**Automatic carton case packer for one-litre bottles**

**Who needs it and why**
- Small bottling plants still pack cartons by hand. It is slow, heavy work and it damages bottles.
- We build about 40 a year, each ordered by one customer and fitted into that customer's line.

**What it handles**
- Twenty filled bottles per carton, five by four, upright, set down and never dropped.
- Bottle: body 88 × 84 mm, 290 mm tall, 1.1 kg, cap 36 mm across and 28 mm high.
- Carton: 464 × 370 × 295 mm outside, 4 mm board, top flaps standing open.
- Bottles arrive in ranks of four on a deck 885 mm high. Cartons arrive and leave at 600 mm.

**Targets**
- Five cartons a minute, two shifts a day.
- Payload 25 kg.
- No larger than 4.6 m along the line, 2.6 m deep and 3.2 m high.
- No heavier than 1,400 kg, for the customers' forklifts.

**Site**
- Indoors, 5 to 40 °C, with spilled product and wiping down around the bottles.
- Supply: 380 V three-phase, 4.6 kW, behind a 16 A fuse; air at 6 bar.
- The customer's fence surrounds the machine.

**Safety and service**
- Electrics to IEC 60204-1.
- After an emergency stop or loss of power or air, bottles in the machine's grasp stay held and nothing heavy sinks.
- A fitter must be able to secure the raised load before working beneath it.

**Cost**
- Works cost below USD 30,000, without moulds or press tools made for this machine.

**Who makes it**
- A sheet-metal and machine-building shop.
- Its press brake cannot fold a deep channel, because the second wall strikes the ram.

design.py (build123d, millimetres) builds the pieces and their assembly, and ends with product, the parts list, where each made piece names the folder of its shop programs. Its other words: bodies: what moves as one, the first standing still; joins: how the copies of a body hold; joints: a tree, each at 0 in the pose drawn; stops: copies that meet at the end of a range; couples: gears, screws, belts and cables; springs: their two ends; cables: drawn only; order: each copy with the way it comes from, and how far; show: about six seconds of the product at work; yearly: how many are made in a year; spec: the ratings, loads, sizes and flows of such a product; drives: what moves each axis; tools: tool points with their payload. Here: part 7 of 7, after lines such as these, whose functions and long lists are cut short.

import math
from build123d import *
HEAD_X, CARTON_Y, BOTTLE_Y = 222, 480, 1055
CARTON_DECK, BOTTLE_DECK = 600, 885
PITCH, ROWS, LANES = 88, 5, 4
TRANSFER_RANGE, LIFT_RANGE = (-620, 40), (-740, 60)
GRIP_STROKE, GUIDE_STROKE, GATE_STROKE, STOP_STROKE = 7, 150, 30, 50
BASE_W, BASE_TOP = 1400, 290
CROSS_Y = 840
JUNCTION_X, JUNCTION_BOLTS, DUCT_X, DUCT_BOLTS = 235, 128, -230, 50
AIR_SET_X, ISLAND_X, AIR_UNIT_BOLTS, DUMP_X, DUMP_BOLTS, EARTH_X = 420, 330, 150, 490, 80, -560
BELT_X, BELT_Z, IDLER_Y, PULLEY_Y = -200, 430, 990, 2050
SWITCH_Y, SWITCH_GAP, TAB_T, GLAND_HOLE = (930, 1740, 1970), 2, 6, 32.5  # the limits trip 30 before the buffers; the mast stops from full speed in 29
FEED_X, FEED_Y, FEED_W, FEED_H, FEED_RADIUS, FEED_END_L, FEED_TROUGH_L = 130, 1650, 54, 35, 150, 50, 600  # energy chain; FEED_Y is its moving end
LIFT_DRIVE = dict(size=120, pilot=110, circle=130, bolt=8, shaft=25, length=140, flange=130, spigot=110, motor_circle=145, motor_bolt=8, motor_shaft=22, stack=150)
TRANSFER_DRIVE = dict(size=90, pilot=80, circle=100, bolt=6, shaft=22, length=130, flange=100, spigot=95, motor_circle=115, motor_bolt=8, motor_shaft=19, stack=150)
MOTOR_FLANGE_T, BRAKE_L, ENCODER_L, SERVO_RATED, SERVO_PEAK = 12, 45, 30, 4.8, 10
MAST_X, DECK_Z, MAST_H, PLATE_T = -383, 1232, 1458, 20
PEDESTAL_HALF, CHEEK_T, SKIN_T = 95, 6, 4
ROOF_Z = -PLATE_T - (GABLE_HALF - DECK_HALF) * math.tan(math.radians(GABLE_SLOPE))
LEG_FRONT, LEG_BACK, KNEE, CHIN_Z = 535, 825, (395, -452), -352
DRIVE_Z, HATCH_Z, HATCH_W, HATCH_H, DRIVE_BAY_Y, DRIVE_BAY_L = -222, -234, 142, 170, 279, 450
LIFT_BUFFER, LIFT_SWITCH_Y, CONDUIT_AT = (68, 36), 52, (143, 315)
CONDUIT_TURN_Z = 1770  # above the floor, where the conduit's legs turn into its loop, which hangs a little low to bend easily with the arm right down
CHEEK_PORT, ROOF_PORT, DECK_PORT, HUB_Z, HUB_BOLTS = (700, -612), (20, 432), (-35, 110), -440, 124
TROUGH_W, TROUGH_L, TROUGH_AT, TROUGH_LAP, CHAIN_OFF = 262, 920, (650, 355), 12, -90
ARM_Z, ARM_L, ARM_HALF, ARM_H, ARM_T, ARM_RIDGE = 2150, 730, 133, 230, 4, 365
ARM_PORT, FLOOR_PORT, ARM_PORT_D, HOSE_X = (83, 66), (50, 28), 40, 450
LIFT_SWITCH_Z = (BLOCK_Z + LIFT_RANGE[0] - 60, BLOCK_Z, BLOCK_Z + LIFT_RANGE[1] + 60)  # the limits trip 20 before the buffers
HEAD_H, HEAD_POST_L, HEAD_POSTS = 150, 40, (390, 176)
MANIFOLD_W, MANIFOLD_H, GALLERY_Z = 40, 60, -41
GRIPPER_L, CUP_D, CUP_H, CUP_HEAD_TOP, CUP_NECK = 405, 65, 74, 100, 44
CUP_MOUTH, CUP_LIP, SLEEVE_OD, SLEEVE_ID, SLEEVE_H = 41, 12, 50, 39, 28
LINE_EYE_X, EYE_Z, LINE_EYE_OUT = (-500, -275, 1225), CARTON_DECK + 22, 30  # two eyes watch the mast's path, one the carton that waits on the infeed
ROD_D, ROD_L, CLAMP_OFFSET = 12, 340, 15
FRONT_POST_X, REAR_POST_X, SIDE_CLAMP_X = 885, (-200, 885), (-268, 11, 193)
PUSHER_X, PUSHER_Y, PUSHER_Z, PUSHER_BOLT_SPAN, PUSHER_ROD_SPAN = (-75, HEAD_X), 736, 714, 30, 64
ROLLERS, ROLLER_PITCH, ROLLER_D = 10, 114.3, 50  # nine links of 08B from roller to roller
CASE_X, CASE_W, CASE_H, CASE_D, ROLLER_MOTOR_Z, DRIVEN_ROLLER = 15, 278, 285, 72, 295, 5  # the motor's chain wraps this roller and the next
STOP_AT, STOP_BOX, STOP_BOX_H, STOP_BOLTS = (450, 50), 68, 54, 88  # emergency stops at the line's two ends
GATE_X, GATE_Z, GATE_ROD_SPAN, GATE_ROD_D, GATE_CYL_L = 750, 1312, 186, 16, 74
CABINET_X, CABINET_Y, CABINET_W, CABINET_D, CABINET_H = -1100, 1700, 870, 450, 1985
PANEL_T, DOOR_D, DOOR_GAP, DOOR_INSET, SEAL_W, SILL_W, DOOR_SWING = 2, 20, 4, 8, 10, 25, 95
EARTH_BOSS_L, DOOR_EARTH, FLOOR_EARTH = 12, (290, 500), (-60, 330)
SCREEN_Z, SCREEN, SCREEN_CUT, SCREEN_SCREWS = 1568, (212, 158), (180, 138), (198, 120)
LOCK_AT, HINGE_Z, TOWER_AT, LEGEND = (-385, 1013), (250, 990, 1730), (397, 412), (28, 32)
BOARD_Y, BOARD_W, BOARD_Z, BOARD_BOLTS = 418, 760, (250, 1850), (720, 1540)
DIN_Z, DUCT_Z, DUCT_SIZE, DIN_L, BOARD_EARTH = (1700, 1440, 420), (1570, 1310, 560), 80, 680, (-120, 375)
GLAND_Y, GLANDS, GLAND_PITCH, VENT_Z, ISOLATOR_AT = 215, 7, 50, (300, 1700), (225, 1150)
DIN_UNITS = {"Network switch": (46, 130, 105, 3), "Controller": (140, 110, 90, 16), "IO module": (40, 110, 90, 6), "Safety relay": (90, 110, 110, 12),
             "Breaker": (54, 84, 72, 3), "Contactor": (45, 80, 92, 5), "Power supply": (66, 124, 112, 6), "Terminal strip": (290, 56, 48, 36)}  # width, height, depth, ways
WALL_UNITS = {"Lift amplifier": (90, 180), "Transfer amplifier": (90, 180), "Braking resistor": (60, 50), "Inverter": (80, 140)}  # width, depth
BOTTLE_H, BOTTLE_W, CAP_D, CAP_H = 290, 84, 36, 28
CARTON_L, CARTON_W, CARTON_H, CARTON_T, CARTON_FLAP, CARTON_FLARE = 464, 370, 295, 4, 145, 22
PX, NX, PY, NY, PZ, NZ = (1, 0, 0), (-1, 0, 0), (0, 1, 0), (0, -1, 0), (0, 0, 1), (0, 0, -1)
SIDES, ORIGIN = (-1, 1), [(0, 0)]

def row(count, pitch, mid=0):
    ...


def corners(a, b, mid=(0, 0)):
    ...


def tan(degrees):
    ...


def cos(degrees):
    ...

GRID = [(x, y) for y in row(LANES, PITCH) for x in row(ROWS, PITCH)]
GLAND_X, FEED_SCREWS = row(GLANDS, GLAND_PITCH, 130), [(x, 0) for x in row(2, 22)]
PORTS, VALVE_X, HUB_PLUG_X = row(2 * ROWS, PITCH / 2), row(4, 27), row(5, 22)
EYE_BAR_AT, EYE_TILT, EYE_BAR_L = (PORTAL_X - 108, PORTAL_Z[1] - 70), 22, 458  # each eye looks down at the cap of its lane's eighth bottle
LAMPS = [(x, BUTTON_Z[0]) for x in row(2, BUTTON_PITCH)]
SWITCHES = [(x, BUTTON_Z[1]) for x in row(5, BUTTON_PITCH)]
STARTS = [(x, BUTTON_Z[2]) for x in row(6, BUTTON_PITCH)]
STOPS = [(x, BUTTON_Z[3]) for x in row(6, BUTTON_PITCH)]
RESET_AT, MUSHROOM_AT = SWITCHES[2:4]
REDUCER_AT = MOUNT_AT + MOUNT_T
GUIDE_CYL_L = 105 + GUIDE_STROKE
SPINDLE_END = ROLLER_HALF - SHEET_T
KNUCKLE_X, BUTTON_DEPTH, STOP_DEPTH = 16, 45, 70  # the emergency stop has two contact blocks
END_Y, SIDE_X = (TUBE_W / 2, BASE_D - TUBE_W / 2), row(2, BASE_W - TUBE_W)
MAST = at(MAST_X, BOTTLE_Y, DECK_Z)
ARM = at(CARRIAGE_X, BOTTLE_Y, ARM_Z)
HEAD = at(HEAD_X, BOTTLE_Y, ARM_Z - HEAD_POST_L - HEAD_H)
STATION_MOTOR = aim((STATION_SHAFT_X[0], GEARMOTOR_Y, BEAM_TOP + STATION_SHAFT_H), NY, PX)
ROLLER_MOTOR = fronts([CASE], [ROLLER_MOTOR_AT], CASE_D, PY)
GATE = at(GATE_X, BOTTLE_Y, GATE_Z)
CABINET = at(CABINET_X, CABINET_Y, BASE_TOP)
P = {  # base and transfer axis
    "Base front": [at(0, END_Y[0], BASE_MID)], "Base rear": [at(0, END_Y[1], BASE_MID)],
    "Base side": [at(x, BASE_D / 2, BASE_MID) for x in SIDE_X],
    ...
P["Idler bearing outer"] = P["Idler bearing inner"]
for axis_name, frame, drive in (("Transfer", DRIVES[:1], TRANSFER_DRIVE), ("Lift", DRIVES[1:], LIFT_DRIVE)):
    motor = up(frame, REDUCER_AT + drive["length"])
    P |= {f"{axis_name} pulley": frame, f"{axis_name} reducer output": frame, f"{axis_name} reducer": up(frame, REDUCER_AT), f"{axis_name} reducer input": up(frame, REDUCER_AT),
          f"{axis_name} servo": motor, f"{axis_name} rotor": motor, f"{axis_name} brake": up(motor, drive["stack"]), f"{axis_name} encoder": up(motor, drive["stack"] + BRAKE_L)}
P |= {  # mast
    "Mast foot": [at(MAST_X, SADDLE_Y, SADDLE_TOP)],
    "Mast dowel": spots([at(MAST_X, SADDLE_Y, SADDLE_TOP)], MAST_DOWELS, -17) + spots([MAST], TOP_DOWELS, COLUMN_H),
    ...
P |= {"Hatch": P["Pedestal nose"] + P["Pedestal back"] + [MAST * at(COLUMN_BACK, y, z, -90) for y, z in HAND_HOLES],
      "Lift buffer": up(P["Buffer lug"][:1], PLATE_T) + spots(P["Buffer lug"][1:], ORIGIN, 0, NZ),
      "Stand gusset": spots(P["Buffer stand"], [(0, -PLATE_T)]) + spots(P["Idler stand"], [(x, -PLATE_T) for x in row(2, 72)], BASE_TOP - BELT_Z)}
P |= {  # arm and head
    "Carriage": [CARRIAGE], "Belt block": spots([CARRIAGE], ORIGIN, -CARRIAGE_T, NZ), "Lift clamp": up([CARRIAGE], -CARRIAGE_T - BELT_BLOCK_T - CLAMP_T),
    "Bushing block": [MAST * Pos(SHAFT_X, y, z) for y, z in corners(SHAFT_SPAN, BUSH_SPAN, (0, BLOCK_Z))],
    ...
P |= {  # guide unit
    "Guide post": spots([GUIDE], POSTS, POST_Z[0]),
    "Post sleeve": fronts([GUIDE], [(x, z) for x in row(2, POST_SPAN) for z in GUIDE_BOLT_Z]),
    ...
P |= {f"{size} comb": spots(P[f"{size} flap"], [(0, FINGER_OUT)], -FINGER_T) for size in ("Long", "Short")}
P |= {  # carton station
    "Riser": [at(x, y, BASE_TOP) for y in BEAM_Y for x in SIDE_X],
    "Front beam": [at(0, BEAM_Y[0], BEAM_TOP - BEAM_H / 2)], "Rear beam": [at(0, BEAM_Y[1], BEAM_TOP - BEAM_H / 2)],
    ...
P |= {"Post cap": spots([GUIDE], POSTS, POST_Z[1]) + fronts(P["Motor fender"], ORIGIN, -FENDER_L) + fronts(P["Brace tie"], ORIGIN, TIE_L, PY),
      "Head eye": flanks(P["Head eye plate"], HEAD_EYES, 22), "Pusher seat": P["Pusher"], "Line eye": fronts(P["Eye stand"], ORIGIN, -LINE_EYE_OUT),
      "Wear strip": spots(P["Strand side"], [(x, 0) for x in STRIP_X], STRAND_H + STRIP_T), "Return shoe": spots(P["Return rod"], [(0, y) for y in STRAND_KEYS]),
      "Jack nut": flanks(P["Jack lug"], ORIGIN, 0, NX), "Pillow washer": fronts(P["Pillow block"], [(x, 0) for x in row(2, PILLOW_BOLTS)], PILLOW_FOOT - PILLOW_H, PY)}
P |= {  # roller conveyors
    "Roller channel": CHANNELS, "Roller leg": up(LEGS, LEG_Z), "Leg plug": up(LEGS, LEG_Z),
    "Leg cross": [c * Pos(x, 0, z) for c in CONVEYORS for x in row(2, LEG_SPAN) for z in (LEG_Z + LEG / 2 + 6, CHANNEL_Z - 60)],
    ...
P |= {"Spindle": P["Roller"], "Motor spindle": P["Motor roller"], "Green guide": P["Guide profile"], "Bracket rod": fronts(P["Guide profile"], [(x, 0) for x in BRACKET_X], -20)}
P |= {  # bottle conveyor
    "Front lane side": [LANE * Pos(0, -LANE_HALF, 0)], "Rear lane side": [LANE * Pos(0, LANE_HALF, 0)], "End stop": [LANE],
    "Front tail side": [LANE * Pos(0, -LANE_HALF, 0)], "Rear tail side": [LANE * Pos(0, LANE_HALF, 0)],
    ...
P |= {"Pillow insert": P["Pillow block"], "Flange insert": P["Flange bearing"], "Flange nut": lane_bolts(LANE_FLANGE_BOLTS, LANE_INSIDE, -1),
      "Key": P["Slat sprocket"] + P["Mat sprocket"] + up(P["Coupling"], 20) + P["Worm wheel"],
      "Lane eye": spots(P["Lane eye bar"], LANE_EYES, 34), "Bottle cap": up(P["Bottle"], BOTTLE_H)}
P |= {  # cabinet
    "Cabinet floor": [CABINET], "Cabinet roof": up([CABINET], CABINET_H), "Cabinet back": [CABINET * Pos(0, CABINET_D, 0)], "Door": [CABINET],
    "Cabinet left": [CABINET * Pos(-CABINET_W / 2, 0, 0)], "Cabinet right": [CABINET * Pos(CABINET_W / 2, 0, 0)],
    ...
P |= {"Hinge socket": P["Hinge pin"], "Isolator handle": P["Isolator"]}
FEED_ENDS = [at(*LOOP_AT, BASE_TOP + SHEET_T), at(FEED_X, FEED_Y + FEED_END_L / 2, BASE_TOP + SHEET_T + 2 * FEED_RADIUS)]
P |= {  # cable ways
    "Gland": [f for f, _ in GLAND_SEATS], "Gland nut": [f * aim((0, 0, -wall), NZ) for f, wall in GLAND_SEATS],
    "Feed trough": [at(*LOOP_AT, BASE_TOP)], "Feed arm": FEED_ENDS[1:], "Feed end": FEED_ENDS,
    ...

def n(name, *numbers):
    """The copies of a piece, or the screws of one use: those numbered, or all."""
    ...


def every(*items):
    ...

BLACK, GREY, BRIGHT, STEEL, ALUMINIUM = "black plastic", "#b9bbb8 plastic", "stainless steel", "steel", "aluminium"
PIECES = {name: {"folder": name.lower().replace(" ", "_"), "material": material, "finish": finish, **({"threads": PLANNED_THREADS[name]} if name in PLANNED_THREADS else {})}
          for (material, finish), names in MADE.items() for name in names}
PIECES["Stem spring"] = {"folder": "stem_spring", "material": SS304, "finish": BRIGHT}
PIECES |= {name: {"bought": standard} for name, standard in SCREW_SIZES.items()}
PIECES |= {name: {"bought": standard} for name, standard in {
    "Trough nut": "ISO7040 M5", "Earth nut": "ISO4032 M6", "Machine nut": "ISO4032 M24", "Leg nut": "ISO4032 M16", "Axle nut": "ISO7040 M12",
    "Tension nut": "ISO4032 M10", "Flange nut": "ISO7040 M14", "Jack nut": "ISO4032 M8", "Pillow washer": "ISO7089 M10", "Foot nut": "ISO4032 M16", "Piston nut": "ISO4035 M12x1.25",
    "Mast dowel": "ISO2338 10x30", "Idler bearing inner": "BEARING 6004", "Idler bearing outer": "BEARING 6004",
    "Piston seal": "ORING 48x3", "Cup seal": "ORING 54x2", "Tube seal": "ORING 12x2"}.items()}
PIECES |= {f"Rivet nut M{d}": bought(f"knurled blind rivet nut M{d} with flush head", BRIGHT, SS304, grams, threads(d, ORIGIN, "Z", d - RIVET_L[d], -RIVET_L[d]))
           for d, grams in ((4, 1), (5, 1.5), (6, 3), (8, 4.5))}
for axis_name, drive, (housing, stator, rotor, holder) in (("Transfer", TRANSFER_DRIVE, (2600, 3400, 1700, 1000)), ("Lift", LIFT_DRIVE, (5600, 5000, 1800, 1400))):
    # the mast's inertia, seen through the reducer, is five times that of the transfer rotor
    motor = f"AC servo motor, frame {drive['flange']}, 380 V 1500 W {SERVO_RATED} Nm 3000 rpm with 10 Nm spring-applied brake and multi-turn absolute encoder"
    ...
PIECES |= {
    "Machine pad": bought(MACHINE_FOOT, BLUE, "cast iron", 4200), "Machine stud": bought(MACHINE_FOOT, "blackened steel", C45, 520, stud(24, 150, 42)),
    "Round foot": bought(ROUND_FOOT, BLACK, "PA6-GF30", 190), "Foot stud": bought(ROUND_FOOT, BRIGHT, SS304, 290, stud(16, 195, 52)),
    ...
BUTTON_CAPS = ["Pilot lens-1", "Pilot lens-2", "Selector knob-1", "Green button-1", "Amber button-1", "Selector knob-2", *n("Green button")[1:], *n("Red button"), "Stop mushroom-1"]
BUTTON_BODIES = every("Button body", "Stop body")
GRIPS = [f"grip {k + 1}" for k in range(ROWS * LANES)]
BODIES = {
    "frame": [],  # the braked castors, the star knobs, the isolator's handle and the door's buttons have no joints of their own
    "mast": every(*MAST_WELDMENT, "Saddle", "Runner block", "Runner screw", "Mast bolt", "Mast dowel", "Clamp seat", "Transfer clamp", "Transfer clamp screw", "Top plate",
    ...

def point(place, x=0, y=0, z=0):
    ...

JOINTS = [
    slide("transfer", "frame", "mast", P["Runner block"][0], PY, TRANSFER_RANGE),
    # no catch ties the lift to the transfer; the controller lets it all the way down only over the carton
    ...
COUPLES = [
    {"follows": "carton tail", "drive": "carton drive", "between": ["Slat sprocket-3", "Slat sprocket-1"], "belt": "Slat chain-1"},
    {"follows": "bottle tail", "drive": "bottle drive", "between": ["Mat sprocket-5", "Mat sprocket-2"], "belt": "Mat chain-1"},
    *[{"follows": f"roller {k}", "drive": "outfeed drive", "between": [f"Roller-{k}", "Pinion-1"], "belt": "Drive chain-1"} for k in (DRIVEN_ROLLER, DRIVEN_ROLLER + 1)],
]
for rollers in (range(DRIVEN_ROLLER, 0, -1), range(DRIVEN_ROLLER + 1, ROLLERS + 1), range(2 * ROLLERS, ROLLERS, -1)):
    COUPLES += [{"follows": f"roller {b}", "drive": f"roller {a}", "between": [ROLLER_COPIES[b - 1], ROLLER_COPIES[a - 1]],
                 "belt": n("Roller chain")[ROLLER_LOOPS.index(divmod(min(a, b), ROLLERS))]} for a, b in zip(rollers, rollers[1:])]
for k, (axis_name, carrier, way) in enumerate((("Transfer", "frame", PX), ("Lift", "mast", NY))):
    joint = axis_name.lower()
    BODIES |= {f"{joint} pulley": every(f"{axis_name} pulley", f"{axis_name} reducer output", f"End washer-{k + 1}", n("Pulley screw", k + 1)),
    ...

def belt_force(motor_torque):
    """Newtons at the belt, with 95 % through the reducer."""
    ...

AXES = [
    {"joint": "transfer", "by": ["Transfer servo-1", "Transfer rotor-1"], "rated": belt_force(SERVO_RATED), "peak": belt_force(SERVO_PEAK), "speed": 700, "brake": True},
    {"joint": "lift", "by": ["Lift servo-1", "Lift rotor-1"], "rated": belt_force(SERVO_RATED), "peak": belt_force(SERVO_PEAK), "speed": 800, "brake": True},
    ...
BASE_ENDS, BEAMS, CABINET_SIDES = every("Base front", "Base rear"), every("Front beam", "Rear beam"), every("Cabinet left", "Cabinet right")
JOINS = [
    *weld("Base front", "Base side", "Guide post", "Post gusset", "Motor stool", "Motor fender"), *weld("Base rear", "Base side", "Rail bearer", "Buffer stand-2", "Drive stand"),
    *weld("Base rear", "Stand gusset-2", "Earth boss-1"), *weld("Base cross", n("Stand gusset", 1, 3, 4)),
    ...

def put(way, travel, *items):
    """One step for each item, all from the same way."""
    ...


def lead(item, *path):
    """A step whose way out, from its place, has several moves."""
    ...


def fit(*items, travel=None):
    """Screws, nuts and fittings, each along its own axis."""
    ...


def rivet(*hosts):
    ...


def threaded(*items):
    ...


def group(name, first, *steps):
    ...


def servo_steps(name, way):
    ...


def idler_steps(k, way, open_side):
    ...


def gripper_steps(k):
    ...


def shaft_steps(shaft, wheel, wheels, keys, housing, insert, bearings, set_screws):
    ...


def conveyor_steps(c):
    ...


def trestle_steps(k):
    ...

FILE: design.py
ORDER = [step for part in (
    group("base", "Base front", put(PY, 20, "Base side", "Base rear"), put(PZ, 160, "Base cross", "Rail bearer"), fit("Base cap"), put(NX, 20, "Outrigger"), put(NZ, 20, "Foot plate"),
          put(PZ, 20, "Rail pad", "Buffer stand", "Drive stand", "Idler stand", "Stand gusset", "Earth boss-1", "Riser", "Motor stool", "Motor seat", BEAMS, "Pusher post", "Pusher seat"),
          put(PX, 20, "Switch tab", "Loop plate", "Door stop"), put(PZ, 100, "Feed trough", "Return rod", "Station tie", n("Backing bar", 1, 2, 3, 4), "Jack lug"),
          put(NZ, 20, n("Backing bar", 5, 6)), put(PY, 20, "Eye stand"), fit("Beam cap"),
          put(NX, 60, "Motor fender"), put(NY, 60, "Guide post", "Post sleeve"), put(PY, 20, "Post gusset"), fit(n("Post cap", 1, 2, 3))),
    group("mast", "Gable cheek", put(NX, 20, "Bulkhead", "Pedestal belly", "Pedestal roof", "Pedestal nose", "Pedestal back", "Rear cheek"), put(NZ, 20, "Mast foot"),
          put(PZ, 30, "Deck plate", "Gable rim", "Cover lug", "Column"), put(PX, 20, "Column face", "Buffer lug"), put(PZ, 20, "Column cap", "Front brace", "Rear brace"),
          put(PY, 20, "Brace tie", "Post cap-4", "Pin lug"), put(PX, 20, "Conduit bracket", "Feed arm")),
    group("arm", "Arm", put(PZ, 240, "Arm pad", "Arm rib"), put(PY, 20, "Arm back"), put(NX, 20, "Arm flange")),
    group("hood", "Hood", put(NY, 20, "Hood skirt-1"), put(PY, 20, "Hood skirt-2")),
    [{"put": ["@base"]}], rivet("Base front", "Base cross", "Base rear", "Base side-2", "Outrigger", "Station tie", "Front beam", "Rear beam"),
    *[group(f"machine foot {k}", [f"Machine pad-{k}", f"Machine stud-{k}"], put(PZ, 100, f"Machine nut-{k}")) + put(NZ, 90, f"@machine foot {k}") for k in range(1, 5)],
    # transfer axis
    put(PZ, 30, "Profile rail"), fit("Rail screw"), put(PY, 520, n("Runner block", 1, 3), n("Runner block", 2, 4)), put(PZ, 30, "Saddle"), fit("Runner screw", n("Mast dowel", 1, 2)),
    servo_steps("Transfer", PX), put(PX, 90, "@Transfer drive"), fit("Transfer reducer screw"), put(NX, 62, "Transfer pulley", "End washer-1"), fit(n("Pulley screw", 1)),
    idler_steps(1, PX, PY), put(PY, 12, n("Tension nut", 1, 2)), fit(n("Tension screw", 1, 2)), put(PY, 20, "@idler 1"),
    put(PZ, 20, "Clamp seat"), threaded("Transfer belt"), put(PX, 90, "Transfer clamp"), fit("Transfer clamp screw", "Transfer buffer"), put(PX, 30, "Transfer switch"), fit(n("Sensor nut", 4, 5, 6), travel=45),
    # mast and lift axis
    put(PZ, 40, "@mast"), fit("Mast bolt", n("Mast dowel", 3, 4), "Gland-8", "Gland-10", "Gland nut-10"), rivet("Front brace", "Rear brace"), put(PZ, 40, "Feed end"), fit("Feed screw"),
    lead("Gland-9", (0, 0, 16), (6, 0, 0), (0, 45, 0), (60, 0, 0), (0, 0, 300)), lead("Gland nut-8", (-80, 0, 0), (0, 0, 390), (0, 180, 0)), lead("Gland nut-9", (0, 0, -90), (0, 450, 0)),
    lead("Sensor hub", (0, -10, 0), (0, 0, HATCH_Z - HUB_Z), (0, 90, 0)), fit("Hub bolt", "Gable screw"),
    servo_steps("Lift", PY), lead("@Lift drive", (0, 85, 0), (-200, 0, 0)), fit("Lift reducer screw"),
    put(NY, 130, "Lift pulley", "End washer-2"), fit(n("Pulley screw", 2), "Lift buffer"), fit("Lift switch", n("Sensor nut", 1, 2, 3), travel=60), put(PZ, 20, "Lift shaft"),
    group("carriage", "Carriage", put(NX, 20, "Bushing block"), fit("Bushing screw")), put(PZ, 650, "@carriage"),
    idler_steps(2, PY, NZ), group("mast top", "Top plate", fit(n("Tension screw", 3, 4)), fit(n("Tension nut", 3, 4), travel=55), put(NZ, 20, "@idler 2")),
    put(PZ, 200, "@mast top"), fit("Top plate screw", "Shaft screw"), threaded("Lift belt"),
    lead("Belt block", (0, 0, -320), (100, 0, 0)), lead("Lift clamp", (0, 0, -320), (-6, 0, 0), (0, -250, 0)), fit("Lift clamp screw"),
    put(NY, 20, "Hatch-1", "Yellow cover"), put(PY, 20, "Hatch-2"), put(NX, 20, n("Hatch", 3, 4), "Drive cover"), fit("Hatch screw", "Drive cover screw", "Cover screw"),
    put(PY, 30, every("Lock plunger", "Lock pin")), put(PX, 20, "Trough", "Cable chain", "Trough rib"), fit("Trough screw", "Rib screw", "Trough nut"),
    # arm and head
    put(PX, 30, "@arm"), fit("Arm bolt"), put(PZ, 160, "Grip valve"), fit("Valve screw", "Hose screw"), put(NY, 15, "Grommet-1"), put(NZ, 15, "Grommet-2"), put(NY, 10, "Arm plate"),
    fit("Gland-11", "Gland nut-11"),
    *[gripper_steps(k + 1) for k in range(ROWS * LANES)],
    group("head", "Manifold", fit("Gallery plug", "Port fitting", "Inlet fitting"), put(PZ, 20, "Top cross bar"), fit("Manifold screw"), put(PZ, 40, "Top bar"), fit("Top bar screw"),
          put(NY, 20, n("Head upright", 1, 3)), put(PY, 20, n("Head upright", 2, 4)), put(NZ, 50, "Side bar"), fit("Upright screw"), put(NZ, 40, "Cross bar"), fit("Side bar screw"),
          put(NZ, 20, "Row bar"), fit("Row bolt"), put(NZ, 30, "Stem"), *[put(NZ, 310, f"@gripper {k + 1}") + fit(f"Stem fitting-{k + 1}") for k in range(ROWS * LANES)]),
    put(NZ, 20, "Head post", "@head"), fit("Head bolt"), lead("@hood", (20, 0, 0), (0, 0, 240)), fit("Hood screw"),
    # carton station
    put(PZ, 30, "Junction box", "Valve island", "Dump valve", "Air set"), put(NY, 400, "Base duct"), fit("Box screw", "Duct screw"), put(NY, 400, "Duct lid"),
    *[group(f"strand {k}", f"Strand side-{2 * k - 1}", put(PY, 20, n("Strand tie", 2 * k - 1, 2 * k), f"Strand side-{2 * k}"), fit(n("Strand tie bolt", *range(4 * k - 3, 4 * k + 1))))
      for k in (1, 2)],
    put(PZ, 25, "Return shoe", "@strand 1", "@strand 2"), fit("Strand bolt", "Beam screw"), rivet("Strand side"), put(PZ, 20, "Wear strip"), fit("Strip screw"),
    shaft_steps("Station drive shaft", "Slat sprocket", (1, 2), (1, 2), "Pillow block", "Pillow insert", (1, 2), (1, 2)), put(NX, 270, "@station drive shaft"),
    shaft_steps("Station tail shaft", "Slat sprocket", (3, 4), (3, 4), "Pillow block", "Pillow insert", (3, 4), (3, 4)), put(PX, 230, "@station tail shaft"),
    fit("Pillow washer", "Pillow bolt"), threaded("Slat chain"), fit("Jack nut", "Jack screw"), put(PY, 40, "Line eye"), fit(n("Sensor nut", 15, 16, 17)),
    put(PZ, 10, "Key-11"), put(NY, 50, "Coupling", every("Station motor", "Station motor shaft")), fit("Motor bolt", n("Hub screw", 11, 12)),
    *[group(f"rail post {k}", f"Post foot-{k}", put(PZ, 20, f"Rail post-{k + 3}")) + put(PZ, 20, f"@rail post {k}") for k in (1, 2, 3)], fit("Post foot bolt"),
    put(NY, 20, "Side clamp"), fit("Side clamp screw"), put(PZ, 50, n("Rail post", 1, 2, 3)), put(PZ, 130, n("Cross clamp", 7, 8)), put(NY, 45, "Carton eye"),
    *[group(f"rail {k}", f"Carton rail-{k}", put(way, 20, n("Rail stem", *stems)), put(way, 90, n("Cross clamp", *stems))) + put(PZ, 160, f"@rail {k}")
      for k, way, stems in ((1, NY, (1, 2, 3, 4)), (2, PY, (5, 6)))],
    *[put(PZ, 20, [f"Pusher-{k}", f"Pusher ram-{k}"]) for k in (1, 2)], fit("Pusher screw"),
    put(NY, 20, "Stop finger", "Clamp pad"), fit("Finger screw"),
    group("gallows", "Gallows post", put(NZ, 20, "Gallows foot"), put(PZ, 20, every("Gallows arm", "Profile cap")), fit("Gallows foot screw", "Gallows arm screw"), put(PX, 40, "Corner bracket", "Head eye plate"),
          fit("Profile screw"), put(NX, 30, "Head eye"), fit(n("Sensor nut", 7, 8, 9, 10), travel=40)), put(PZ, 20, "@gallows"), fit("Gallows bolt"),
    # bottle conveyor
    group("head trestle", "Trestle sole", put(PZ, 20, "Short leg", "Trestle top-1")), put(PZ, 20, "@head trestle"), fit("Sole bolt"),
    group("front side", "Front lane side", put(PY, 20, "Splice strip-1"), put(PX, 30, "Front tail side"), put(NY, 20, "Portal register")),
    group("rear side", "Rear lane side", put(NY, 20, "Splice strip-2"), put(PX, 30, "Rear tail side")),
    put(PZ, 20, "@front side", "@rear side"), trestle_steps(1), trestle_steps(2), put(PX, 1300, "@trestle 1", "@trestle 2"), fit("Trestle bolt"),
    put(PZ, 210, "Lane tie", "Return bar", "Bed spacer"), fit("Spacer bolt"), put(PY, 410, "Torque pin"), fit(n("Torque bolt", 1)), rivet("Front lane side", "Rear lane side", "Front tail side", "Rear tail side"),
    group("portal", "Gate beam", put(NY, 20, "Portal post-1"), put(PY, 20, "Portal post-2"), put(PZ, 20, "Portal cap"), put(PX, 20, "Hanger arm"), put(NX, 20, "Lane eye tab"),
          put(NX, 50, "Lane eye bar"), rivet("Portal post")),
    put(PZ, 220, "@portal"), *[lead(n("Portal bolt", k, k + 1), (0, -30 * s, 0), (0, 0, 200), (-120, 0, 0)) for s, k in zip(SIDES, (1, 3))],
    shaft_steps("Lane drive shaft", "Mat sprocket", (2, 3, 1), (6, 7, 5), "Flange bearing", "Flange insert", (1, 2), (5, 6)),
    lead("@lane drive shaft", (-160, 0, 0), (0, 0, 200)),
    shaft_steps("Lane tail shaft", "Mat sprocket", (5, 6, 4), (9, 10, 8), "Flange bearing", "Flange insert", (3, 4), (7, 8)), put(PX, 180, "@lane tail shaft"),
    fit("Flange bolt"), *[lead(n("Flange nut", k, k + 1), (0, -21 * s, 0), (0, 0, -3 * end), (150 * end, 0, 0), (0, 0, 300)) for (s, end), k in zip(corners(2, 2), (1, 3, 5, 7))],
    put(PZ, 40, "Bed bearer"), fit("Bearer screw", travel=60), put(PZ, 20, "Wear bed"), fit("Bed screw"), threaded("Mat chain"),
    put(PZ, 10, "Key-12"), put(PY, 130, every("Worm motor", "Worm wheel")), fit(n("Torque bolt", 2)),
    put(NY, 20, n("Bridge post", 1, 2)), put(PY, 20, n("Bridge post", 3, 4)), fit("Bridge bolt"),
    *[group(f"side wall {k}", f"Side guide-{k}", put(PY, 20, n("Ear collar", 2 * k - 1, 2 * k)), fit(n("Ear screw", 2 * k - 1, 2 * k))) for k in (1, 2)],
    *[group(f"divider {k}", f"Lane divider-{k}", put(PY, 20, f"Ear collar-{k + 4}"), fit(n("Ear screw", k + 4))) for k in range(1, LANES + 2)],
    group("lanes", "Hanger rod-1", put(PY, 400, *[f"@divider {k}" for k in range(1, LANES + 2)]), fit(n("Collar screw")[4:])),
    group("side walls", "@side wall 1", put(PY, 50, n("Hanger rod", 2, 3), "@side wall 2"), fit(n("Collar screw")[:4])),
    put(PX, 2300, "@lanes", "@side walls"), lead("End stop", (-12, 0, 0), (0, 0, 300), (0, -900, 0)), fit("End stop bolt", "Bridge rod bolt", "Hanger bolt"),
    put(PZ, 30, "Gate bush"), group("gate", every("Gate cylinder", "Gate piston"), put(NZ, 20, "Gate bar", "Gate pad")), lead("@gate", (0, 0, -100), (-150, 0, 0)), fit("Gate cylinder screw"),
    put(PZ, 120, "Gate rod"), lead("Lane eye", (-30 * tan(EYE_TILT), 0, -30), (-150, 0, 0)), lead(n("Sensor nut", 11, 12, 13, 14), (18 * tan(EYE_TILT), 0, 18), (-100, 0, 40)),
    # guide unit
    group("guide carrier", "Guide plate", put(NY, 20, "Guide lug", "Cylinder shelf")),
    group("guide unit", "@guide carrier", fit("Guide bushing", travel=40), fit("Guide bushing screw"), put(PY, 70, every("Guide cylinder", "Guide piston")), fit("Guide cylinder screw")),
    put(PZ, 350, "@guide unit"), fit("Guide plate bolt", "Floating joint"), put(PZ, 320, "Carton"),
    group("frame weldment", "Frame bar-1", put(PZ, 45, "Frame sleeve"), put(PY, 20, "Frame side", "Frame bar-2"), fit("Frame cap"), put(NZ, 20, "Rod plate"), put(PZ, 20, "Frame top")),
    group("guide frame", "@frame weldment", put(PZ, 150, "Long comb", "Short comb", "Long flap", "Short flap"), fit("Flap screw")),
    *[group(f"guide rod {k}", f"Rod socket-{k}", put(NZ, 35, f"Guide rod-{k}")) + put(PZ, 330, f"@guide rod {k}") for k in (1, 2)],
    put(PZ, 200, "@guide frame"), fit("Socket bolt", "Piston nut"),
    # roller conveyors
    conveyor_steps(0), put(NX, 200, "@conveyor 1"), conveyor_steps(1), put(PX, 50, "@conveyor 2"),
    # cabinet
    group("cabinet", "Cabinet floor", put(PZ, 20, "Cabinet back"), put(NY, 20, "Board standoff"), put(NX, 20, "Cabinet left"), put(PX, 20, "Cabinet right", "Hinge pin"),
          put(PZ, 20, "Earth boss-2", "Cabinet roof"), put(NY, 20, "Cabinet sill")),
    put(PZ, 20, "@cabinet"), fit("Cabinet bolt", n("Gland")[:GLANDS], n("Gland nut")[:GLANDS]), put(NX, 60, "Filter fan", "Exhaust filter"), fit("Vent screw"),
    put(PZ, 20, every("Tower pole", "Green lens", "Amber lens", "Red lens")), lead(n("Button nut")[-1:], (0, 0, -35), (-30, 0, 0), (0, -CABINET_D, 0)),
    group("board", "Mounting board", rivet("Mounting board"),
          put(NY, 20, "DIN rail", "Wiring duct", "Lift amplifier", "Transfer amplifier", "Braking resistor", "Inverter"), fit("Board screw", "Earth lug-4", n("Earth screw", 4), "Earth nut"),
          put(PX, DIN_L, *every("Network switch", "Controller", "IO module", "Safety relay", "Breaker", "Contactor", "Power supply", "Terminal strip"))),
    put(NY, 440, "@board"), fit("Board bolt", "Earth lug-1", "Earth screw-1"),
    *[lead(copy, (0, 0, 40), (0, -CABINET_D, 0)) for copy in ("Earth lug-2", "Earth screw-2")], put(NY, 10, "Door seal"),
    lead("Isolator", (40, 0, 0), (0, -300, 0)), fit("Isolator handle", "Isolator screw"),
    group("door leaf", "Door", put(PX, 20, "Hinge socket"), put(PY, 25, "Earth boss-3")),
    group("door", "@door leaf", put(NY, 50, "Door plate", every("Door lock", "Lock handle"), every("Touch panel", "Touch glass"), *[[body, cap] for body, cap in zip(BUTTON_BODIES, BUTTON_CAPS)]),
          fit(n("Button nut")[:-1], travel=STOP_DEPTH + 5), fit("Door screw"), put(PY, 10, "Lock cam"), fit("Cam screw", "Earth lug-3", n("Earth screw", 3))),
    lead("@door", (0, 0, 30), (8, 0, 0), (0, -80, 0), (-CABINET_W, 0, 0)),
    *[put(PZ, 150, [bottle, cap]) for bottle, cap in zip(n("Bottle"), n("Bottle cap"))],
) for step in part]

# ---- Cables and hoses
POWER, SIGNAL, SERVO, FEEDBACK, AIR, EARTH = "black rubber", "#9a9c9e plastic", "#e07820 plastic", "#2a8a4a plastic", "#16181c plastic", "#9ab820 plastic"
LAY = [(1, 1, 1), (1, -1, -1), (-1, 1, -1), (-1, -1, 1)]  # four side by side, along any axis
UNDER_BASE, UNDER, UNDER_BEAMS, RUN_Y = 115, 165, 318, row(GLANDS, GLAND_PITCH, 1730)  # heights of the runs through the base, and where each gland's enter it
MAIN_D, BRANCH_D = 11, 9  # 380 V cables in the cabinet: 4 x 2.5 mm2 ahead of the breakers, 4 x 1.5 mm2 behind them


def cable(d, finish, **legs):
    """On each body a run from corner to corner, bent to four diameters; between the bodies it hangs free."""
    through = []
    for body, run in legs.items():
        run = [Vector(*p) for p in run]
        ways = [(b - a).normalized() for a, b in zip(run, run[1:])]
        stations = [(run[0], ways[0])]
        for before, corner, after, a, b in zip(run, run[1:], run[2:], ways, ways[1:]):
            reach = min(max(4 * d, 20) * max(tan(a.get_angle(b) / 2), 0.5), 0.49 * (corner - before).length, 0.49 * (after - corner).length)
            stations += [(corner - a * reach, a), (corner + b * reach, b)]
        through += [[body, [round(v, 1) for v in p], [round(v, 3) for v in way]] for p, way in (*stations, (run[-1], ways[-1]))]
    return {"d": d, "finish": finish, "through": through}


def beside(k, gap, *run):
    """A run moved to the k-th place of its bundle."""
    return [[v + gap * s for v, s in zip(p, LAY[k])] for p in run]


def on(place, *run):
    return [point(place, *p) for p in run]


def terminal(copy, way, level=-1):
    """A terminal or plug on the mounting board, in the cabinet's coordinates."""
    name, _, k = copy.rpartition("-")
    place = CABINET.inverse() * P[name][int(k) - 1]
    if name in WALL_UNITS:
        return point(place, 11 * way, 60 * level, WALL_UNITS[name][1] + 8)
    w, h, d, ways = DIN_UNITS[name]
    return point(place, row(ways, w / ways)[way], 0.4 * h * level, 0.7 * d)


def through_floor(start, gland, k):
    """From a terminal down through a gland in the cabinet's floor."""
    (x, y, z), low = start, 90 + 24 * gland + 5 * LAY[k][2]
    front = y - 80 - 12 * k
    return on(CABINET, start, (x, front, z), (x, front, low), *beside(k, 5, (GLAND_X[gland], GLAND_Y, 90 + 24 * gland), (GLAND_X[gland], GLAND_Y, UNDER_BASE - BASE_TOP)))


def from_cabinet(start, gland, k):
    """Out of the cabinet and under the base's side."""
    y = RUN_Y[gland]
    return [*through_floor(start, gland, k), *beside(k, 5, (CABINET_X + GLAND_X[gland], y, UNDER_BASE), (-580, y, UNDER_BASE), (-500, y, UNDER))]


def field(d, finish, start, gland, k, x, *run):
    """A cable that leaves the cabinet, crosses the base to x and goes on from there."""
    out = from_cabinet(start, gland, k)
    return cable(d, finish, frame=[*out, (x, *out[-1][1:]), *run])


def board_wire(k, d, a, b):
    """From terminal to terminal through the nearest ducts; k is its place in them. 380 V lies in their lower half and turns at the left, 24 V in the upper and at the right."""
    gap, way = (12, -1) if d >= BRANCH_D else (6, 1)
    layer, place = divmod(k, 60 // gap)
    deep, lift, side = BOARD_Y - 12 - gap * place, way * gap * (layer + 0.6), way * (DIN_L / 2 + 45 + gap * layer)
    ends = []
    for x, y, z in (a, b):
        duct_z, front = min(DUCT_Z, key=lambda v: abs(v - z)) + lift, min(y - 45, BOARD_Y - 135)
        ends.append([(x, y, z), (x, front, z), (x, front, duct_z), (x, deep, duct_z), (side, deep, duct_z)])
    keep = 5 if ends[0][-1] != ends[1][-1] else 4
    return cable(d, POWER if d >= BRANCH_D else "#2850b0 plastic", frame=on(CABINET, *ends[0][:keep], *ends[1][:keep][::-1]))


def door_wire(k, start, x, z, deep):
    """A sheathed pair, over to the door at its hinges and along its back."""
    y, side = 90 + 5 * (k % 6), CABINET_W / 2 - 70 - 5 * (k // 6)
    front = (start[0], 280 - 5 * k, start[2])
    return cable(5, SIGNAL, frame=on(CABINET, start, front, (side, *front[1:]), (side, front[1], z), (side, front[1] - 40, z)), door=on(CABINET, (side - 80, y, z), (x, y, z), (x, deep, z)))


def isolator_wire(d, start, pole, level):
    y, z, x = ISOLATOR_AT[0] + 16 * pole, ISOLATOR_AT[1] + 30 * level, 50 - CABINET_W / 2
    return cable(d, POWER, frame=on(CABINET, start, (start[0], y, start[2]), (x, y, start[2]), (x, y, z)))


def feed_mouth(end):
    return point(FEED_ENDS[end], 0, -FEED_END_L / 2, FEED_H / 2)


def to_mast(d, finish, k, start, *run, **more):
    """Through the energy chain, along the feed arm into the pedestal, and on inside it."""
    fixed, moving = feed_mouth(0), feed_mouth(1)
    return cable(d, finish, frame=[*start, *beside(k, 5, (FEED_X, RUN_Y[3], UNDER), (FEED_X, fixed[1] + 280, UNDER), (FEED_X, fixed[1] + 130, fixed[2]), fixed)],
                 mast=[*beside(k, 5, moving, (FEED_X, BOTTLE_Y + CHEEK_PORT[0], moving[2])),
                       *on(MAST, *beside(k, 5, (PEDESTAL_HALF + 60, *CHEEK_PORT), (0, *CHEEK_PORT), (0, CHEEK_PORT[0], HUB_Z + 70 * (k != 3))), *run)], **more)


def hub_plug(k, out=60):
    return [(HUB_PLUG_X[k], LEG_BACK - CHEEK_T - 48 - y, HUB_Z) for y in (out, 0)]


def up_the_mast(y):
    """Through the roof and up the chain on the braces, y off their middle; in the mast's coordinates."""
    return [(ROOF_PORT[0], ROOF_PORT[1] + y, ROOF_Z + z) for z in (-75, 55)] + on(MAST.inverse() * P["Cable chain"][0], (10, y, 10 - TROUGH_L / 2), (10, y, TROUGH_L / 2))


def to_junction(k, side):
    """Into the junction box by its left or its rear hole."""
    entry = [(-120, 60), (-120, 0), (-30 - 2.5 * LAY[k][0], 0)] if side == "left" else [(0, 250), (0, 15 - 2.5 * LAY[k][1])]
    return beside(k, 2.5, *[(JUNCTION_X + x, END_Y[0] + y, UNDER_BEAMS) for x, y in entry])


def sensor_lead(place, *run, body="frame"):
    return cable(4, POWER, **{body: [*on(place, (0, 0, -55), (0, 0, -85)), *run]})


def head_tube(x, y):
    s, inner = math.copysign(1, y), abs(y) < PITCH
    port, z = x + (PITCH if inner else -PITCH) / 4, HEAD_H + GALLERY_Z
    turn = [(port, s * 85, z), (x, s * 85, 66), (x, y, 66)] if inner else [(port, s * 75, z), (x, y, z)]
    return cable(6, AIR, arm=on(HEAD, (port, s * 32, z), *turn, (x, y, 24)))


def valve_port(valve, y):
    return point(P["Valve island"][0], VALVE_X[valve], y, 65)


MAST_LEG, ARM_LEG = [(22, 715, 945), (*CONDUIT_AT, 990), (*CONDUIT_AT, CONDUIT_TURN_Z - DECK_Z)], (*FLOOR_PORT, CONDUIT_TURN_Z - ARM_Z)  # of the loop that hangs between them
CHAIN_TOP = point(P["Cable chain"][0], 15, 0, TROUGH_L / 2)
AMPLIFIERS = every("Lift amplifier", "Transfer amplifier")
POWER_WIRES = [  # diameter, and each end as a copy, its way and its level
    (MAIN_D, ("Contactor-1", 1, -1), ("Contactor-2", 1, 1)), *[(MAIN_D, ("Contactor-2", 2 * k, -1), (f"Breaker-{k + 2}", 1, 1)) for k in range(2)],
    (BRANCH_D, ("Breaker-1", 1, -1), ("Power supply-1", 2, -1)),
    *[(BRANCH_D, ("Breaker-2", k, -1), (drive, -1, 1)) for k, drive in enumerate(AMPLIFIERS)],
    *[(BRANCH_D, ("Breaker-3", k, -1), (drive, -1, -1)) for k, drive in enumerate(n("Inverter"))],
    *[(BRANCH_D, (drive, 0, 1), (resistor, 0, 1)) for drive, resistor in zip(AMPLIFIERS, n("Braking resistor"))],
]
CONTROL_WIRES = [
    # 24 V
    *[(4, ("Power supply-1", k, 1), load)
      for k, load in enumerate((("Controller-1", 0, -1), ("Network switch-1", 0, -1), ("Safety relay-1", 11, -1), ("Terminal strip-1", 20, 1), ("IO module-1", 0, -1)))],
    *[(3, (f"IO module-{k}", 1, -1), (f"IO module-{k + 1}", 0, -1)) for k in (1, 2)],
    *[(4, ("Terminal strip-1", 22 + k, 1), (drive, -2, 0)) for k, drive in enumerate(AMPLIFIERS)],
    # Ethernet: controller - switch - module 1 - module 2 - module 3
    (4, ("Network switch-1", 1, -1), ("Controller-1", 2, -1)), (4, ("Network switch-1", 2, -1), ("IO module-1", 3, -1)),
    *[(4, (f"IO module-{k}", 5, -1), (f"IO module-{k + 1}", 3, -1)) for k in (1, 2)],
    # drives and field signals
    *[(4, ("Controller-1", (15, 3, 13, 4, 12)[k], -1), (drive, 1, 1 if drive in AMPLIFIERS else -1)) for k, drive in enumerate(every(AMPLIFIERS, "Inverter"))],
    *[(6, (module, 2, -1), ("Terminal strip-1", 24 + 4 * k, 1)) for k, module in enumerate(n("IO module"))],
    (4, ("Terminal strip-1", 34, 1), ("Inverter-2", -2, 0)),  # the gate's reed switch enables the bottle chain
    # stop circuit: contactors; quick stop and torque off, and brake supply, of each servo drive; stop boxes, fence gate and switched 24 V; message
    *[(3, ("Safety relay-1", k, -1), (f"Contactor-{k + 1}", 4, 1)) for k in range(2)],
    *[(d, ("Safety relay-1", 2 + 2 * k + j, -1), (drive, 2, j)) for k, drive in enumerate(AMPLIFIERS) for j, d in enumerate((6, 4))],
    *[(5, ("Safety relay-1", 6 + k, -1), ("Terminal strip-1", 15 + 2 * k, 1)) for k in range(3)], (3, ("Safety relay-1", 9, -1), ("IO module-2", 4, -1)),
]
DOOR_LEADS = [  # the terminal, and the place and depth of its unit on the door
    *[(terminal("IO module-1", k, 1), *lamp, BUTTON_DEPTH) for k, lamp in enumerate(LAMPS)],
    *[(terminal("Controller-1", k, 1), *button, BUTTON_DEPTH) for k, button in enumerate(SWITCHES[:2] + SWITCHES[4:] + STARTS + STOPS)],
    *[(terminal("Safety relay-1", k, 1), MUSHROOM_AT[0], z, STOP_DEPTH) for k, z in enumerate(row(2, 10, MUSHROOM_AT[1]))],  # one pair for each channel
    (terminal("Safety relay-1", 2, 1), *RESET_AT, BUTTON_DEPTH),
    (terminal("Network switch-1", 1, 1), 0, SCREEN_Z, 35), (terminal("Terminal strip-1", 21, 1), 60, SCREEN_Z - 40, 35),  # the panel's data and its 24 V
]
LIFT_SOCKET_Y = REDUCER_AT + LIFT_DRIVE["length"] + LIFT_DRIVE["stack"]
TRANSFER_SOCKET_X = BELT_X + REDUCER_AT + TRANSFER_DRIVE["length"] + TRANSFER_DRIVE["stack"]

# Supply rails; each line drawn is one sheathed cable with all its cores, out and back
#   380 V, three phases, 12 A: works mains fused at 16 A, 5 x 2.5 mm2 -> terminal strip -> isolator 25 A -> breaker 1 -> power supply;
#     isolator -> two 18 A contactors in series -> breaker 2 -> the two servo drives, and breaker 3 -> the three inverters.
#     The breakers are of 10 A, with 2.5 mm2 ahead of them and 1.5 mm2 behind.
#   24 V, 10 A for 7.7 A of load: controller, modules, switch and safety relay; through fuse terminals the touch panel, the servo drives' logic (0.5 A each),
#     tower light, fan and sensors; through the safety relay the two brakes (0.8 A each), valve island, dump valve and motor roller (2 A).
#   Earth: base, cabinet, door and mounting board each have their own wire to the earth terminals; the motors have theirs in their cables.
#   Air, 6 bar: works air at the G1/2 filter regulator -> dump valve -> valve island;
#     and, ahead of the dump valve, up the mast to the grip valve with its 4 bar regulator, which keeps its grip without power or air.
# Loads, their drivers and their cables
#   Lift and transfer servos (4 A, peak 10 A) and brakes: each its amplifier with brake output and braking resistor, 4 x 1.5 + 2 x 0.75 mm2;
#     encoders: 7 mm screened cable. The lift's pass through the energy chain.
#   Station, worm and roller motors (1.1, 2 and 0.6 A): inverters 1 to 3, 4 x 1 mm2 each. Motor roller: fuse terminal, started by module 1, 6 mm cable.
#   The three modules (24 inputs, all used) and the touch panel reach the controller by Ethernet, through the switch.
#   Transfer switches, carton, head and lane eyes, guide reed switches: junction box, 8 mm multicore, inputs of modules 1 and 2.
#   Lift switches (module 3) and grip valve (module 2): hub in the pedestal, 7 mm multicore. Line eyes, pressure switch and gate reed switch: own leads, module 3.
#   Valve island: 7 mm multicore, outputs of module 3. Buttons: controller. Lamps: module 1. Tower light: module 2. Fan: 24 V terminals.
# Interlocks
#   The bottle chain runs only while the gate is up: the gate cylinder's reed switch lies in the enable input of inverter 2.
#   The mast goes forward only while line eyes 1 and 2 see no carton in its path.
#   The motor roller stops the next carton at line eye 3, short of the slat chains, until the packed one has passed the stop finger.
# Emergency stop: the door's mushroom, the two stop boxes and the gate switch of the works' fence lie in series in both channels of the safety relay.
#   At once it orders both servo drives to a quick stop, drops motor roller, valve island and dump valve, which vents the cylinders, and tells module 2.
#   After 0.5 s it cuts both brakes' supply, both drives' torque and both contactors. Logic and encoders stay on. Only the amber button resets it.
CABLES = [
    # mast and arm
    # the energy chain rolls between its end links with the next four lines in it; drawn as one round strand
    {"d": FEED_H, "finish": BLACK, "through": [["frame", feed_mouth(0), list(NY)], ["mast", feed_mouth(1), list(PY)]]},
    to_mast(10, SERVO, 0, from_cabinet(terminal("Lift amplifier-1", -1), 3, 0), (0, LIFT_SOCKET_Y - 25, -385), (0, LIFT_SOCKET_Y - 25, DRIVE_Z - 87)),
    to_mast(7, FEEDBACK, 2, from_cabinet(terminal("Lift amplifier-1", 1), 3, 2), (0, LIFT_SOCKET_Y + BRAKE_L + 13, -350), (0, LIFT_SOCKET_Y + BRAKE_L + 13, DRIVE_Z - 65)),
    to_mast(7, SIGNAL, 3, from_cabinet(terminal("Terminal strip-1", 32), 3, 3), hub_plug(2)[1]),
    to_mast(10, AIR, 1, [*on(P["Air set"][0], (-60, -8, 150), (-160, -8, 150), (-160, -110, 150), (-160, -110, UNDER - BASE_TOP)), (260, RUN_Y[3] - 5, UNDER - 5)],
            (20, 560, ROOF_Z - 75), *up_the_mast(5), *beside(0, 3, *MAST_LEG), arm=on(ARM, *beside(0, 3, ARM_LEG, (*FLOOR_PORT, 70)), (120, 20, 170), (120, -97, 170))),
    cable(5, SIGNAL, mast=on(MAST, *hub_plug(4, 160)[::-1], (44, 560, ROOF_Z - 75), *up_the_mast(-5), *beside(0, -3, *MAST_LEG)),
          arm=on(ARM, *beside(0, -3, ARM_LEG, (*FLOOR_PORT, 70)), (75, -30, 180), (75, -101, 180))),
    cable(24, POWER, mast=[CHAIN_TOP, *on(MAST, *MAST_LEG)], arm=on(ARM, ARM_LEG, (*FLOOR_PORT, 12))),  # a corrugated conduit over both, held in two glands; drawn solid
    cable(12, AIR, arm=on(ARM, (215, -113, 170), (290, -113, 170), (330, 0, 120), (HOSE_X, 0, 120), (HOSE_X, 0, 10 - HEAD_POST_L))),
    *[head_tube(x, y) for x, y in GRID],
    *[sensor_lead(place, *on(MAST, *beside(k, 2.5, (*DECK_PORT, z), (*DECK_PORT, -60), (76, 100, -120), (76, 100, -320), (76, 450, -390)), *hub_plug((0, 1, 3)[k], 120)), body="mast")
      for k, (place, z) in enumerate(zip(P["Lift switch"], LIFT_SWITCH_Z))],
    # motors on the base and the conveyors
    *[field(d, finish, terminal("Transfer amplifier-1", way), 4, k, x, (x, 1920, UNDER), (x, 1920, 580), (x, PULLEY_Y, 580), (x, PULLEY_Y, BELT_Z + z))
      for k, (d, finish, way, x, z) in enumerate(((10, SERVO, -1, TRANSFER_SOCKET_X - 25, 72), (7, FEEDBACK, 1, TRANSFER_SOCKET_X + BRAKE_L + 13, 53.5)))],
    field(10, POWER, terminal("Inverter-1", 0), 0, 0, DUCT_X - 8, (DUCT_X - 8, 470, UNDER), (DUCT_X - 8, 470, 304), (DUCT_X - 8, -75, 304), (-345, -75, 335), point(STATION_MOTOR, 95, -42, 125)),
    field(10, POWER, terminal("Inverter-2", 0), 2, 0, 560, (560, 1268, UNDER), (560, 1268, 700), (150, 1268, 700), (150, 1505, 700), *on(P["Worm motor"][0], (-63, 105, -110), (-63, 105, 205))),
    cable(8, POWER, frame=[*from_cabinet(terminal("Inverter-3", 0), 1, 0)[:-1], (-575, 330, UNDER_BASE), (-900, 330, UNDER_BASE), (-900, 290, ROLLER_MOTOR_Z), point(ROLLER_MOTOR[0], 52, 0, 38)]),

    field(6, POWER, terminal("Terminal strip-1", 18), 2, 1, 580, (580, 940, UNDER), (580, 940, 330), (580, 815, 330), (1260, 815, 330), (1260, 815, 480), (1260, 760, 480),
          *on(P["Motor spindle"][0], (0, SPINDLE_END - 8, -95), (0, SPINDLE_END - 3, -45), (0, SPINDLE_END - 3, -8.5))),
    # sensors
    field(8, SIGNAL, terminal("Terminal strip-1", 24), 0, 1, 345, (345, 135, UNDER), (345, 135, UNDER_BEAMS), (345, END_Y[0], UNDER_BEAMS - 3), (JUNCTION_X + 30, END_Y[0], UNDER_BEAMS - 3)),
    cable(5, SIGNAL, frame=[*on(P["Guide cylinder"][0], (0, 25, 60), (0, 65, 60), (30, 60, -200)), (335, END_Y[0], 400), (335, END_Y[0], UNDER_BEAMS + 5), (JUNCTION_X + 30, END_Y[0], UNDER_BEAMS + 5)]),
    *[sensor_lead(place, *beside(k, 2.5, (78, y, UNDER_BEAMS - 10), (78, 500, UNDER_BEAMS - 10)), *to_junction(k, "rear")) for k, (place, y) in enumerate(zip(P["Transfer switch"], SWITCH_Y))],
    cable(5, POWER, frame=[*on(P["Lane eye"][-1], (0, 0, -55), (0, 0, -75), (0, -375, -75)), (707, 820, 1000),
                           *[(682 + 40 * cos(a), 832 + a / 60, 700 - 40 * cos(a - 90)) for a in range(0, 721, 45)],
                           (715, 835, 480), (540, 800, UNDER_BEAMS), (540, 600, UNDER_BEAMS), *to_junction(3, "rear")]),
    *[cable(5, POWER, frame=on(place, (0, 0, -55), (0, 0, -75))) for place in P["Lane eye"][:-1]],  # T plugs on the lane eyes' multicore
    *[sensor_lead(place, *beside(k, 2.5, (x + CLAMP_OFFSET, 110, 480), (60, 110, 420), (60, 110, UNDER_BEAMS)), *to_junction(k, "left"))
      for k, (place, x) in enumerate(zip(P["Carton eye"], SIDE_CLAMP_X[1:]))],
    cable(5, POWER, frame=[*on(P["Head eye"][-1], (0, 0, -55), (0, 0, -75)), (-188, 205, 1232), (-173, 205, 1100), (-173, 205, 490), (-173, 110, 490), (-173, 110, UNDER_BEAMS),
                           *to_junction(2, "left")]),
    *[cable(5, POWER, frame=on(place, (0, 0, -55), (0, 0, -75))) for place in P["Head eye"][:-1]],  # T plugs on the head eyes' multicore
    *[field(4, POWER, terminal("Terminal strip-1", 25 + k), 1, k + 1, x, (x, 720, UNDER), (x, 720, UNDER_BEAMS), (x, 835, UNDER_BEAMS),
            *on(place, (0, UNDER_BEAMS - EYE_Z, -85), (0, 0, -85), (0, 0, -55))) for k, (place, x) in enumerate(zip(P["Line eye"], (-440, -305, 590)))],
    field(4, SIGNAL, terminal("Terminal strip-1", 34), 2, 3, 500, (500, 1330, UNDER), (500, 1330, 445), (738, 1270, 445), (738, 1270, GATE_Z - 35), point(GATE, -15, 23.5, -35)),
    # stop boxes
    cable(6, SIGNAL, frame=[*from_cabinet(terminal("Terminal strip-1", 15), 0, 3)[:-2], *on(P["Stop box"][0], (0, -400, 27), (0, -STOP_BOX / 2, 27))]),
    field(6, SIGNAL, terminal("Terminal strip-1", 16), 2, 2, 570, (570, 940, UNDER), (570, 940, 340), (570, 825, 340), (1280, 825, 340), (1350, 800, 445),
          *on(P["Stop box"][1], (0, -70, -630), (0, -70, 27), (0, -STOP_BOX / 2, 27))),
    field(5, SIGNAL, terminal("Terminal strip-1", 30), 5, 1, 530, (530, 1940, UNDER), (530, 1940, 530), *on(P["Air set"][0], (30, 7, 240), (30, 7, 190))),
    # air to the cylinders
    field(7, SIGNAL, terminal("Terminal strip-1", 28), 0, 2, 200, (200, 940, UNDER), (200, 940, 312), *on(P["Valve island"][0], (-130, 20, 22), (-62, 20, 22))),
    cable(10, AIR, frame=[*on(P["Air set"][0], (-60, 20, 172), (-140, 20, 172), (-140, -130, 172), (-140, -130, UNDER - BASE_TOP + 15)), (DUMP_X, 950, UNDER + 15),
                          *on(P["Dump valve"][0], (0, 110, 22), (0, 30, 22))]),
    cable(10, AIR, frame=[point(P["Dump valve"][0], -28, 20, 22), point(P["Valve island"][0], 62, 20, 22)]),
    field(5, SIGNAL, terminal("Terminal strip-1", 19), 5, 2, 520, (520, 940, UNDER), *on(P["Dump valve"][0], (30, 100, 90), (0, 60, 90), (0, 18, 90))),
    *[cable(8, AIR, frame=[*on(P["Valve island"][0], (x, -45, 48), (x, -710, 48)), *on(P["Guide cylinder"][0], (108 + x, 0, z), (45, 0, z))]) for x, z in ((9, 16), (18, GUIDE_CYL_L - 16))],
    *[cable(6, AIR, frame=[valve_port(k, y), (valve_port(k, y)[0], CROSS_Y + y, 480), (x + 95, CROSS_Y + y, 560), (x + 95, CROSS_Y + y, PUSHER_Z + 21), (x + 46.5, CROSS_Y + y, PUSHER_Z + 21)])
      for k, x in enumerate(PUSHER_X) for y in (-38, -12)],
    *[cable(6, AIR, frame=[valve_port(3, 20 + k), (valve_port(3, 0)[0], CROSS_Y + 20 + k, 430 - k), (480, 1290, 430 - k), (760 - k, 1270, 430 - k), (760 - k, 1270, z),
                           (760 - k, 1225, z), (815, 1160, z), (815, BOTTLE_Y, z), (GATE_X + 23.5, BOTTLE_Y, z)])
      for k, z in ((0, GATE_Z - 58), (10, GATE_Z - 12))],
    # cabinet
    cable(14, POWER, frame=[*from_cabinet(terminal("Terminal strip-1", 3), 6, 3)[:-1], (-560, 1875, 7), (-500, 2000, 7), (-500, 2300, 7)]),  # mains
    cable(5, EARTH, frame=[*from_cabinet(terminal("Terminal strip-1", 7), 5, 0), (-525, 1900, UNDER), *on(P["Earth lug"][0], (0, -75, UNDER - BASE_TOP - EARTH_BOSS_L), (0, -75, 4), (0, -26, 4))]),
    cable(5, EARTH, frame=[*on(CABINET, terminal("Terminal strip-1", 0), (-1, 330, 398), (-1, 330, 310)), *on(P["Earth lug"][3], (0, -90, 4), (0, -26, 4))]),
    cable(5, EARTH, frame=[*on(CABINET, terminal("Terminal strip-1", 1), (7, 350, 398), (7, 350, 50), (7, 240, 50)), *on(P["Earth lug"][1], (0, -90, 4), (0, -26, 4))]),
    cable(5, EARTH, frame=on(CABINET, terminal("Terminal strip-1", 1, 1), (7, 130, 442), (390, 130, 442), (390, 130, 600)), door=on(P["Earth lug"][2], (0, -100, 4), (0, -26, 4))),
    isolator_wire(MAIN_D, terminal("Terminal strip-1", 3, 1), 0, -1), isolator_wire(MAIN_D, terminal("Breaker-1", 1, 1), 1, 1), isolator_wire(MAIN_D, terminal("Contactor-1", 1, 1), -1, 1),
    *[board_wire(k, d, terminal(*a), terminal(*b)) for wires in (POWER_WIRES, CONTROL_WIRES) for k, (d, a, b) in enumerate(wires)],
    *[door_wire(k, *ends) for k, ends in enumerate(DOOR_LEADS)],
    cable(5, SIGNAL, frame=on(CABINET, terminal("IO module-2", 2, 1), (7, 300, 1744), (7, 300, 1880), (*TOWER_AT, 1880), (*TOWER_AT, CABINET_H))),
    cable(4, POWER, frame=on(CABINET, terminal("Terminal strip-1", 14), (112, 280, 398), (-330, 280, 398), (-330, 280, 356), (45 - CABINET_W / 2, 280, 356))),
]

CUP_Z = ARM_Z - HEAD_POST_L - HEAD_H - GRIPPER_L
PICK = BOTTLE_DECK + BOTTLE_H - 36 - CUP_Z
PLACE = PICK - BOTTLE_DECK + CARTON_DECK + CARTON_T
SHOW = [
    {"move": {"bottle drive": 120, "carton drive": 105, "outfeed drive": 450, f"roller {2 * ROLLERS}": 450}, "seconds": 0.6, "steady": True},
    {"move": {"gate": GATE_STROKE, "lift": PICK}, "seconds": 0.8},
    {"move": dict.fromkeys(GRIPS, GRIP_STROKE), "seconds": 0.3},
    {"move": {"lift": 0}, "seconds": 0.8},
    {"move": {"transfer": CARTON_Y - BOTTLE_Y, "gate": 0}, "seconds": 1.1},
    {"move": {"lift": PLACE}, "seconds": 1.1},
    {"move": dict.fromkeys(GRIPS, 0), "seconds": 0.3},
    {"move": {"lift": 0}, "seconds": 1.1},
    {"move": {"transfer": 0, "guide": GUIDE_STROKE, "carton stop": STOP_STROKE, "carton clamp": STOP_STROKE}, "seconds": 1.1},
]

product = {
    "name": "Single-mast pick-and-place bottle case packer",
    "yearly": 40,
    "pieces": PIECES,
    "bodies": BODIES,
    "joins": JOINS,
    "joints": JOINTS,
    "stops": [{"joint": joint, "at": end, "between": [mover, f"{joint.title()} buffer-{k + 1}"]}
              for joint, mover, ends in (("transfer", "Saddle-1", TRANSFER_RANGE), ("lift", "Belt block-1", LIFT_RANGE)) for k, end in enumerate(ends)]
    + [{"joint": "door", "at": DOOR_SWING, "between": ["Door-1", "Door stop-1"]}],
    "couples": COUPLES,
    # air drives the piston down, the sleeve bulges onto the bottle's cap, and springs the piston back when the air is let off; the bulge is not drawn
    "springs": [{"copy": copy, "from": ["arm", point(place)], "to": [grip, point(place, z=SLEEVE_H)]} for copy, grip, place in zip(n("Grip sleeve"), GRIPS, P["Grip sleeve"])],
    "drives": AXES,
    "tools": [{"on": "Row bar-2", "at": [HEAD_X, BOTTLE_Y, CUP_Z], "payload_kg": 25}],
    "cables": CABLES,
    "order": ORDER,
    "show": SHOW,
    "spec": {
        "grams": 1090000,
        "volts": 380, "watts": 4600,
        "work": [{"drive": "lift", "by": "motor", "out": "lift", "travel": LIFT_RANGE[1] - LIFT_RANGE[0], "newtons": 250, "rated": belt_force(SERVO_RATED)}],
        "flows": [{"of": "air", "bar": 4, "in": point(P["Inlet fitting"][0], z=2), "out": point(P["Port fitting"][0], z=2), "bore": 2.5}],
    },
}
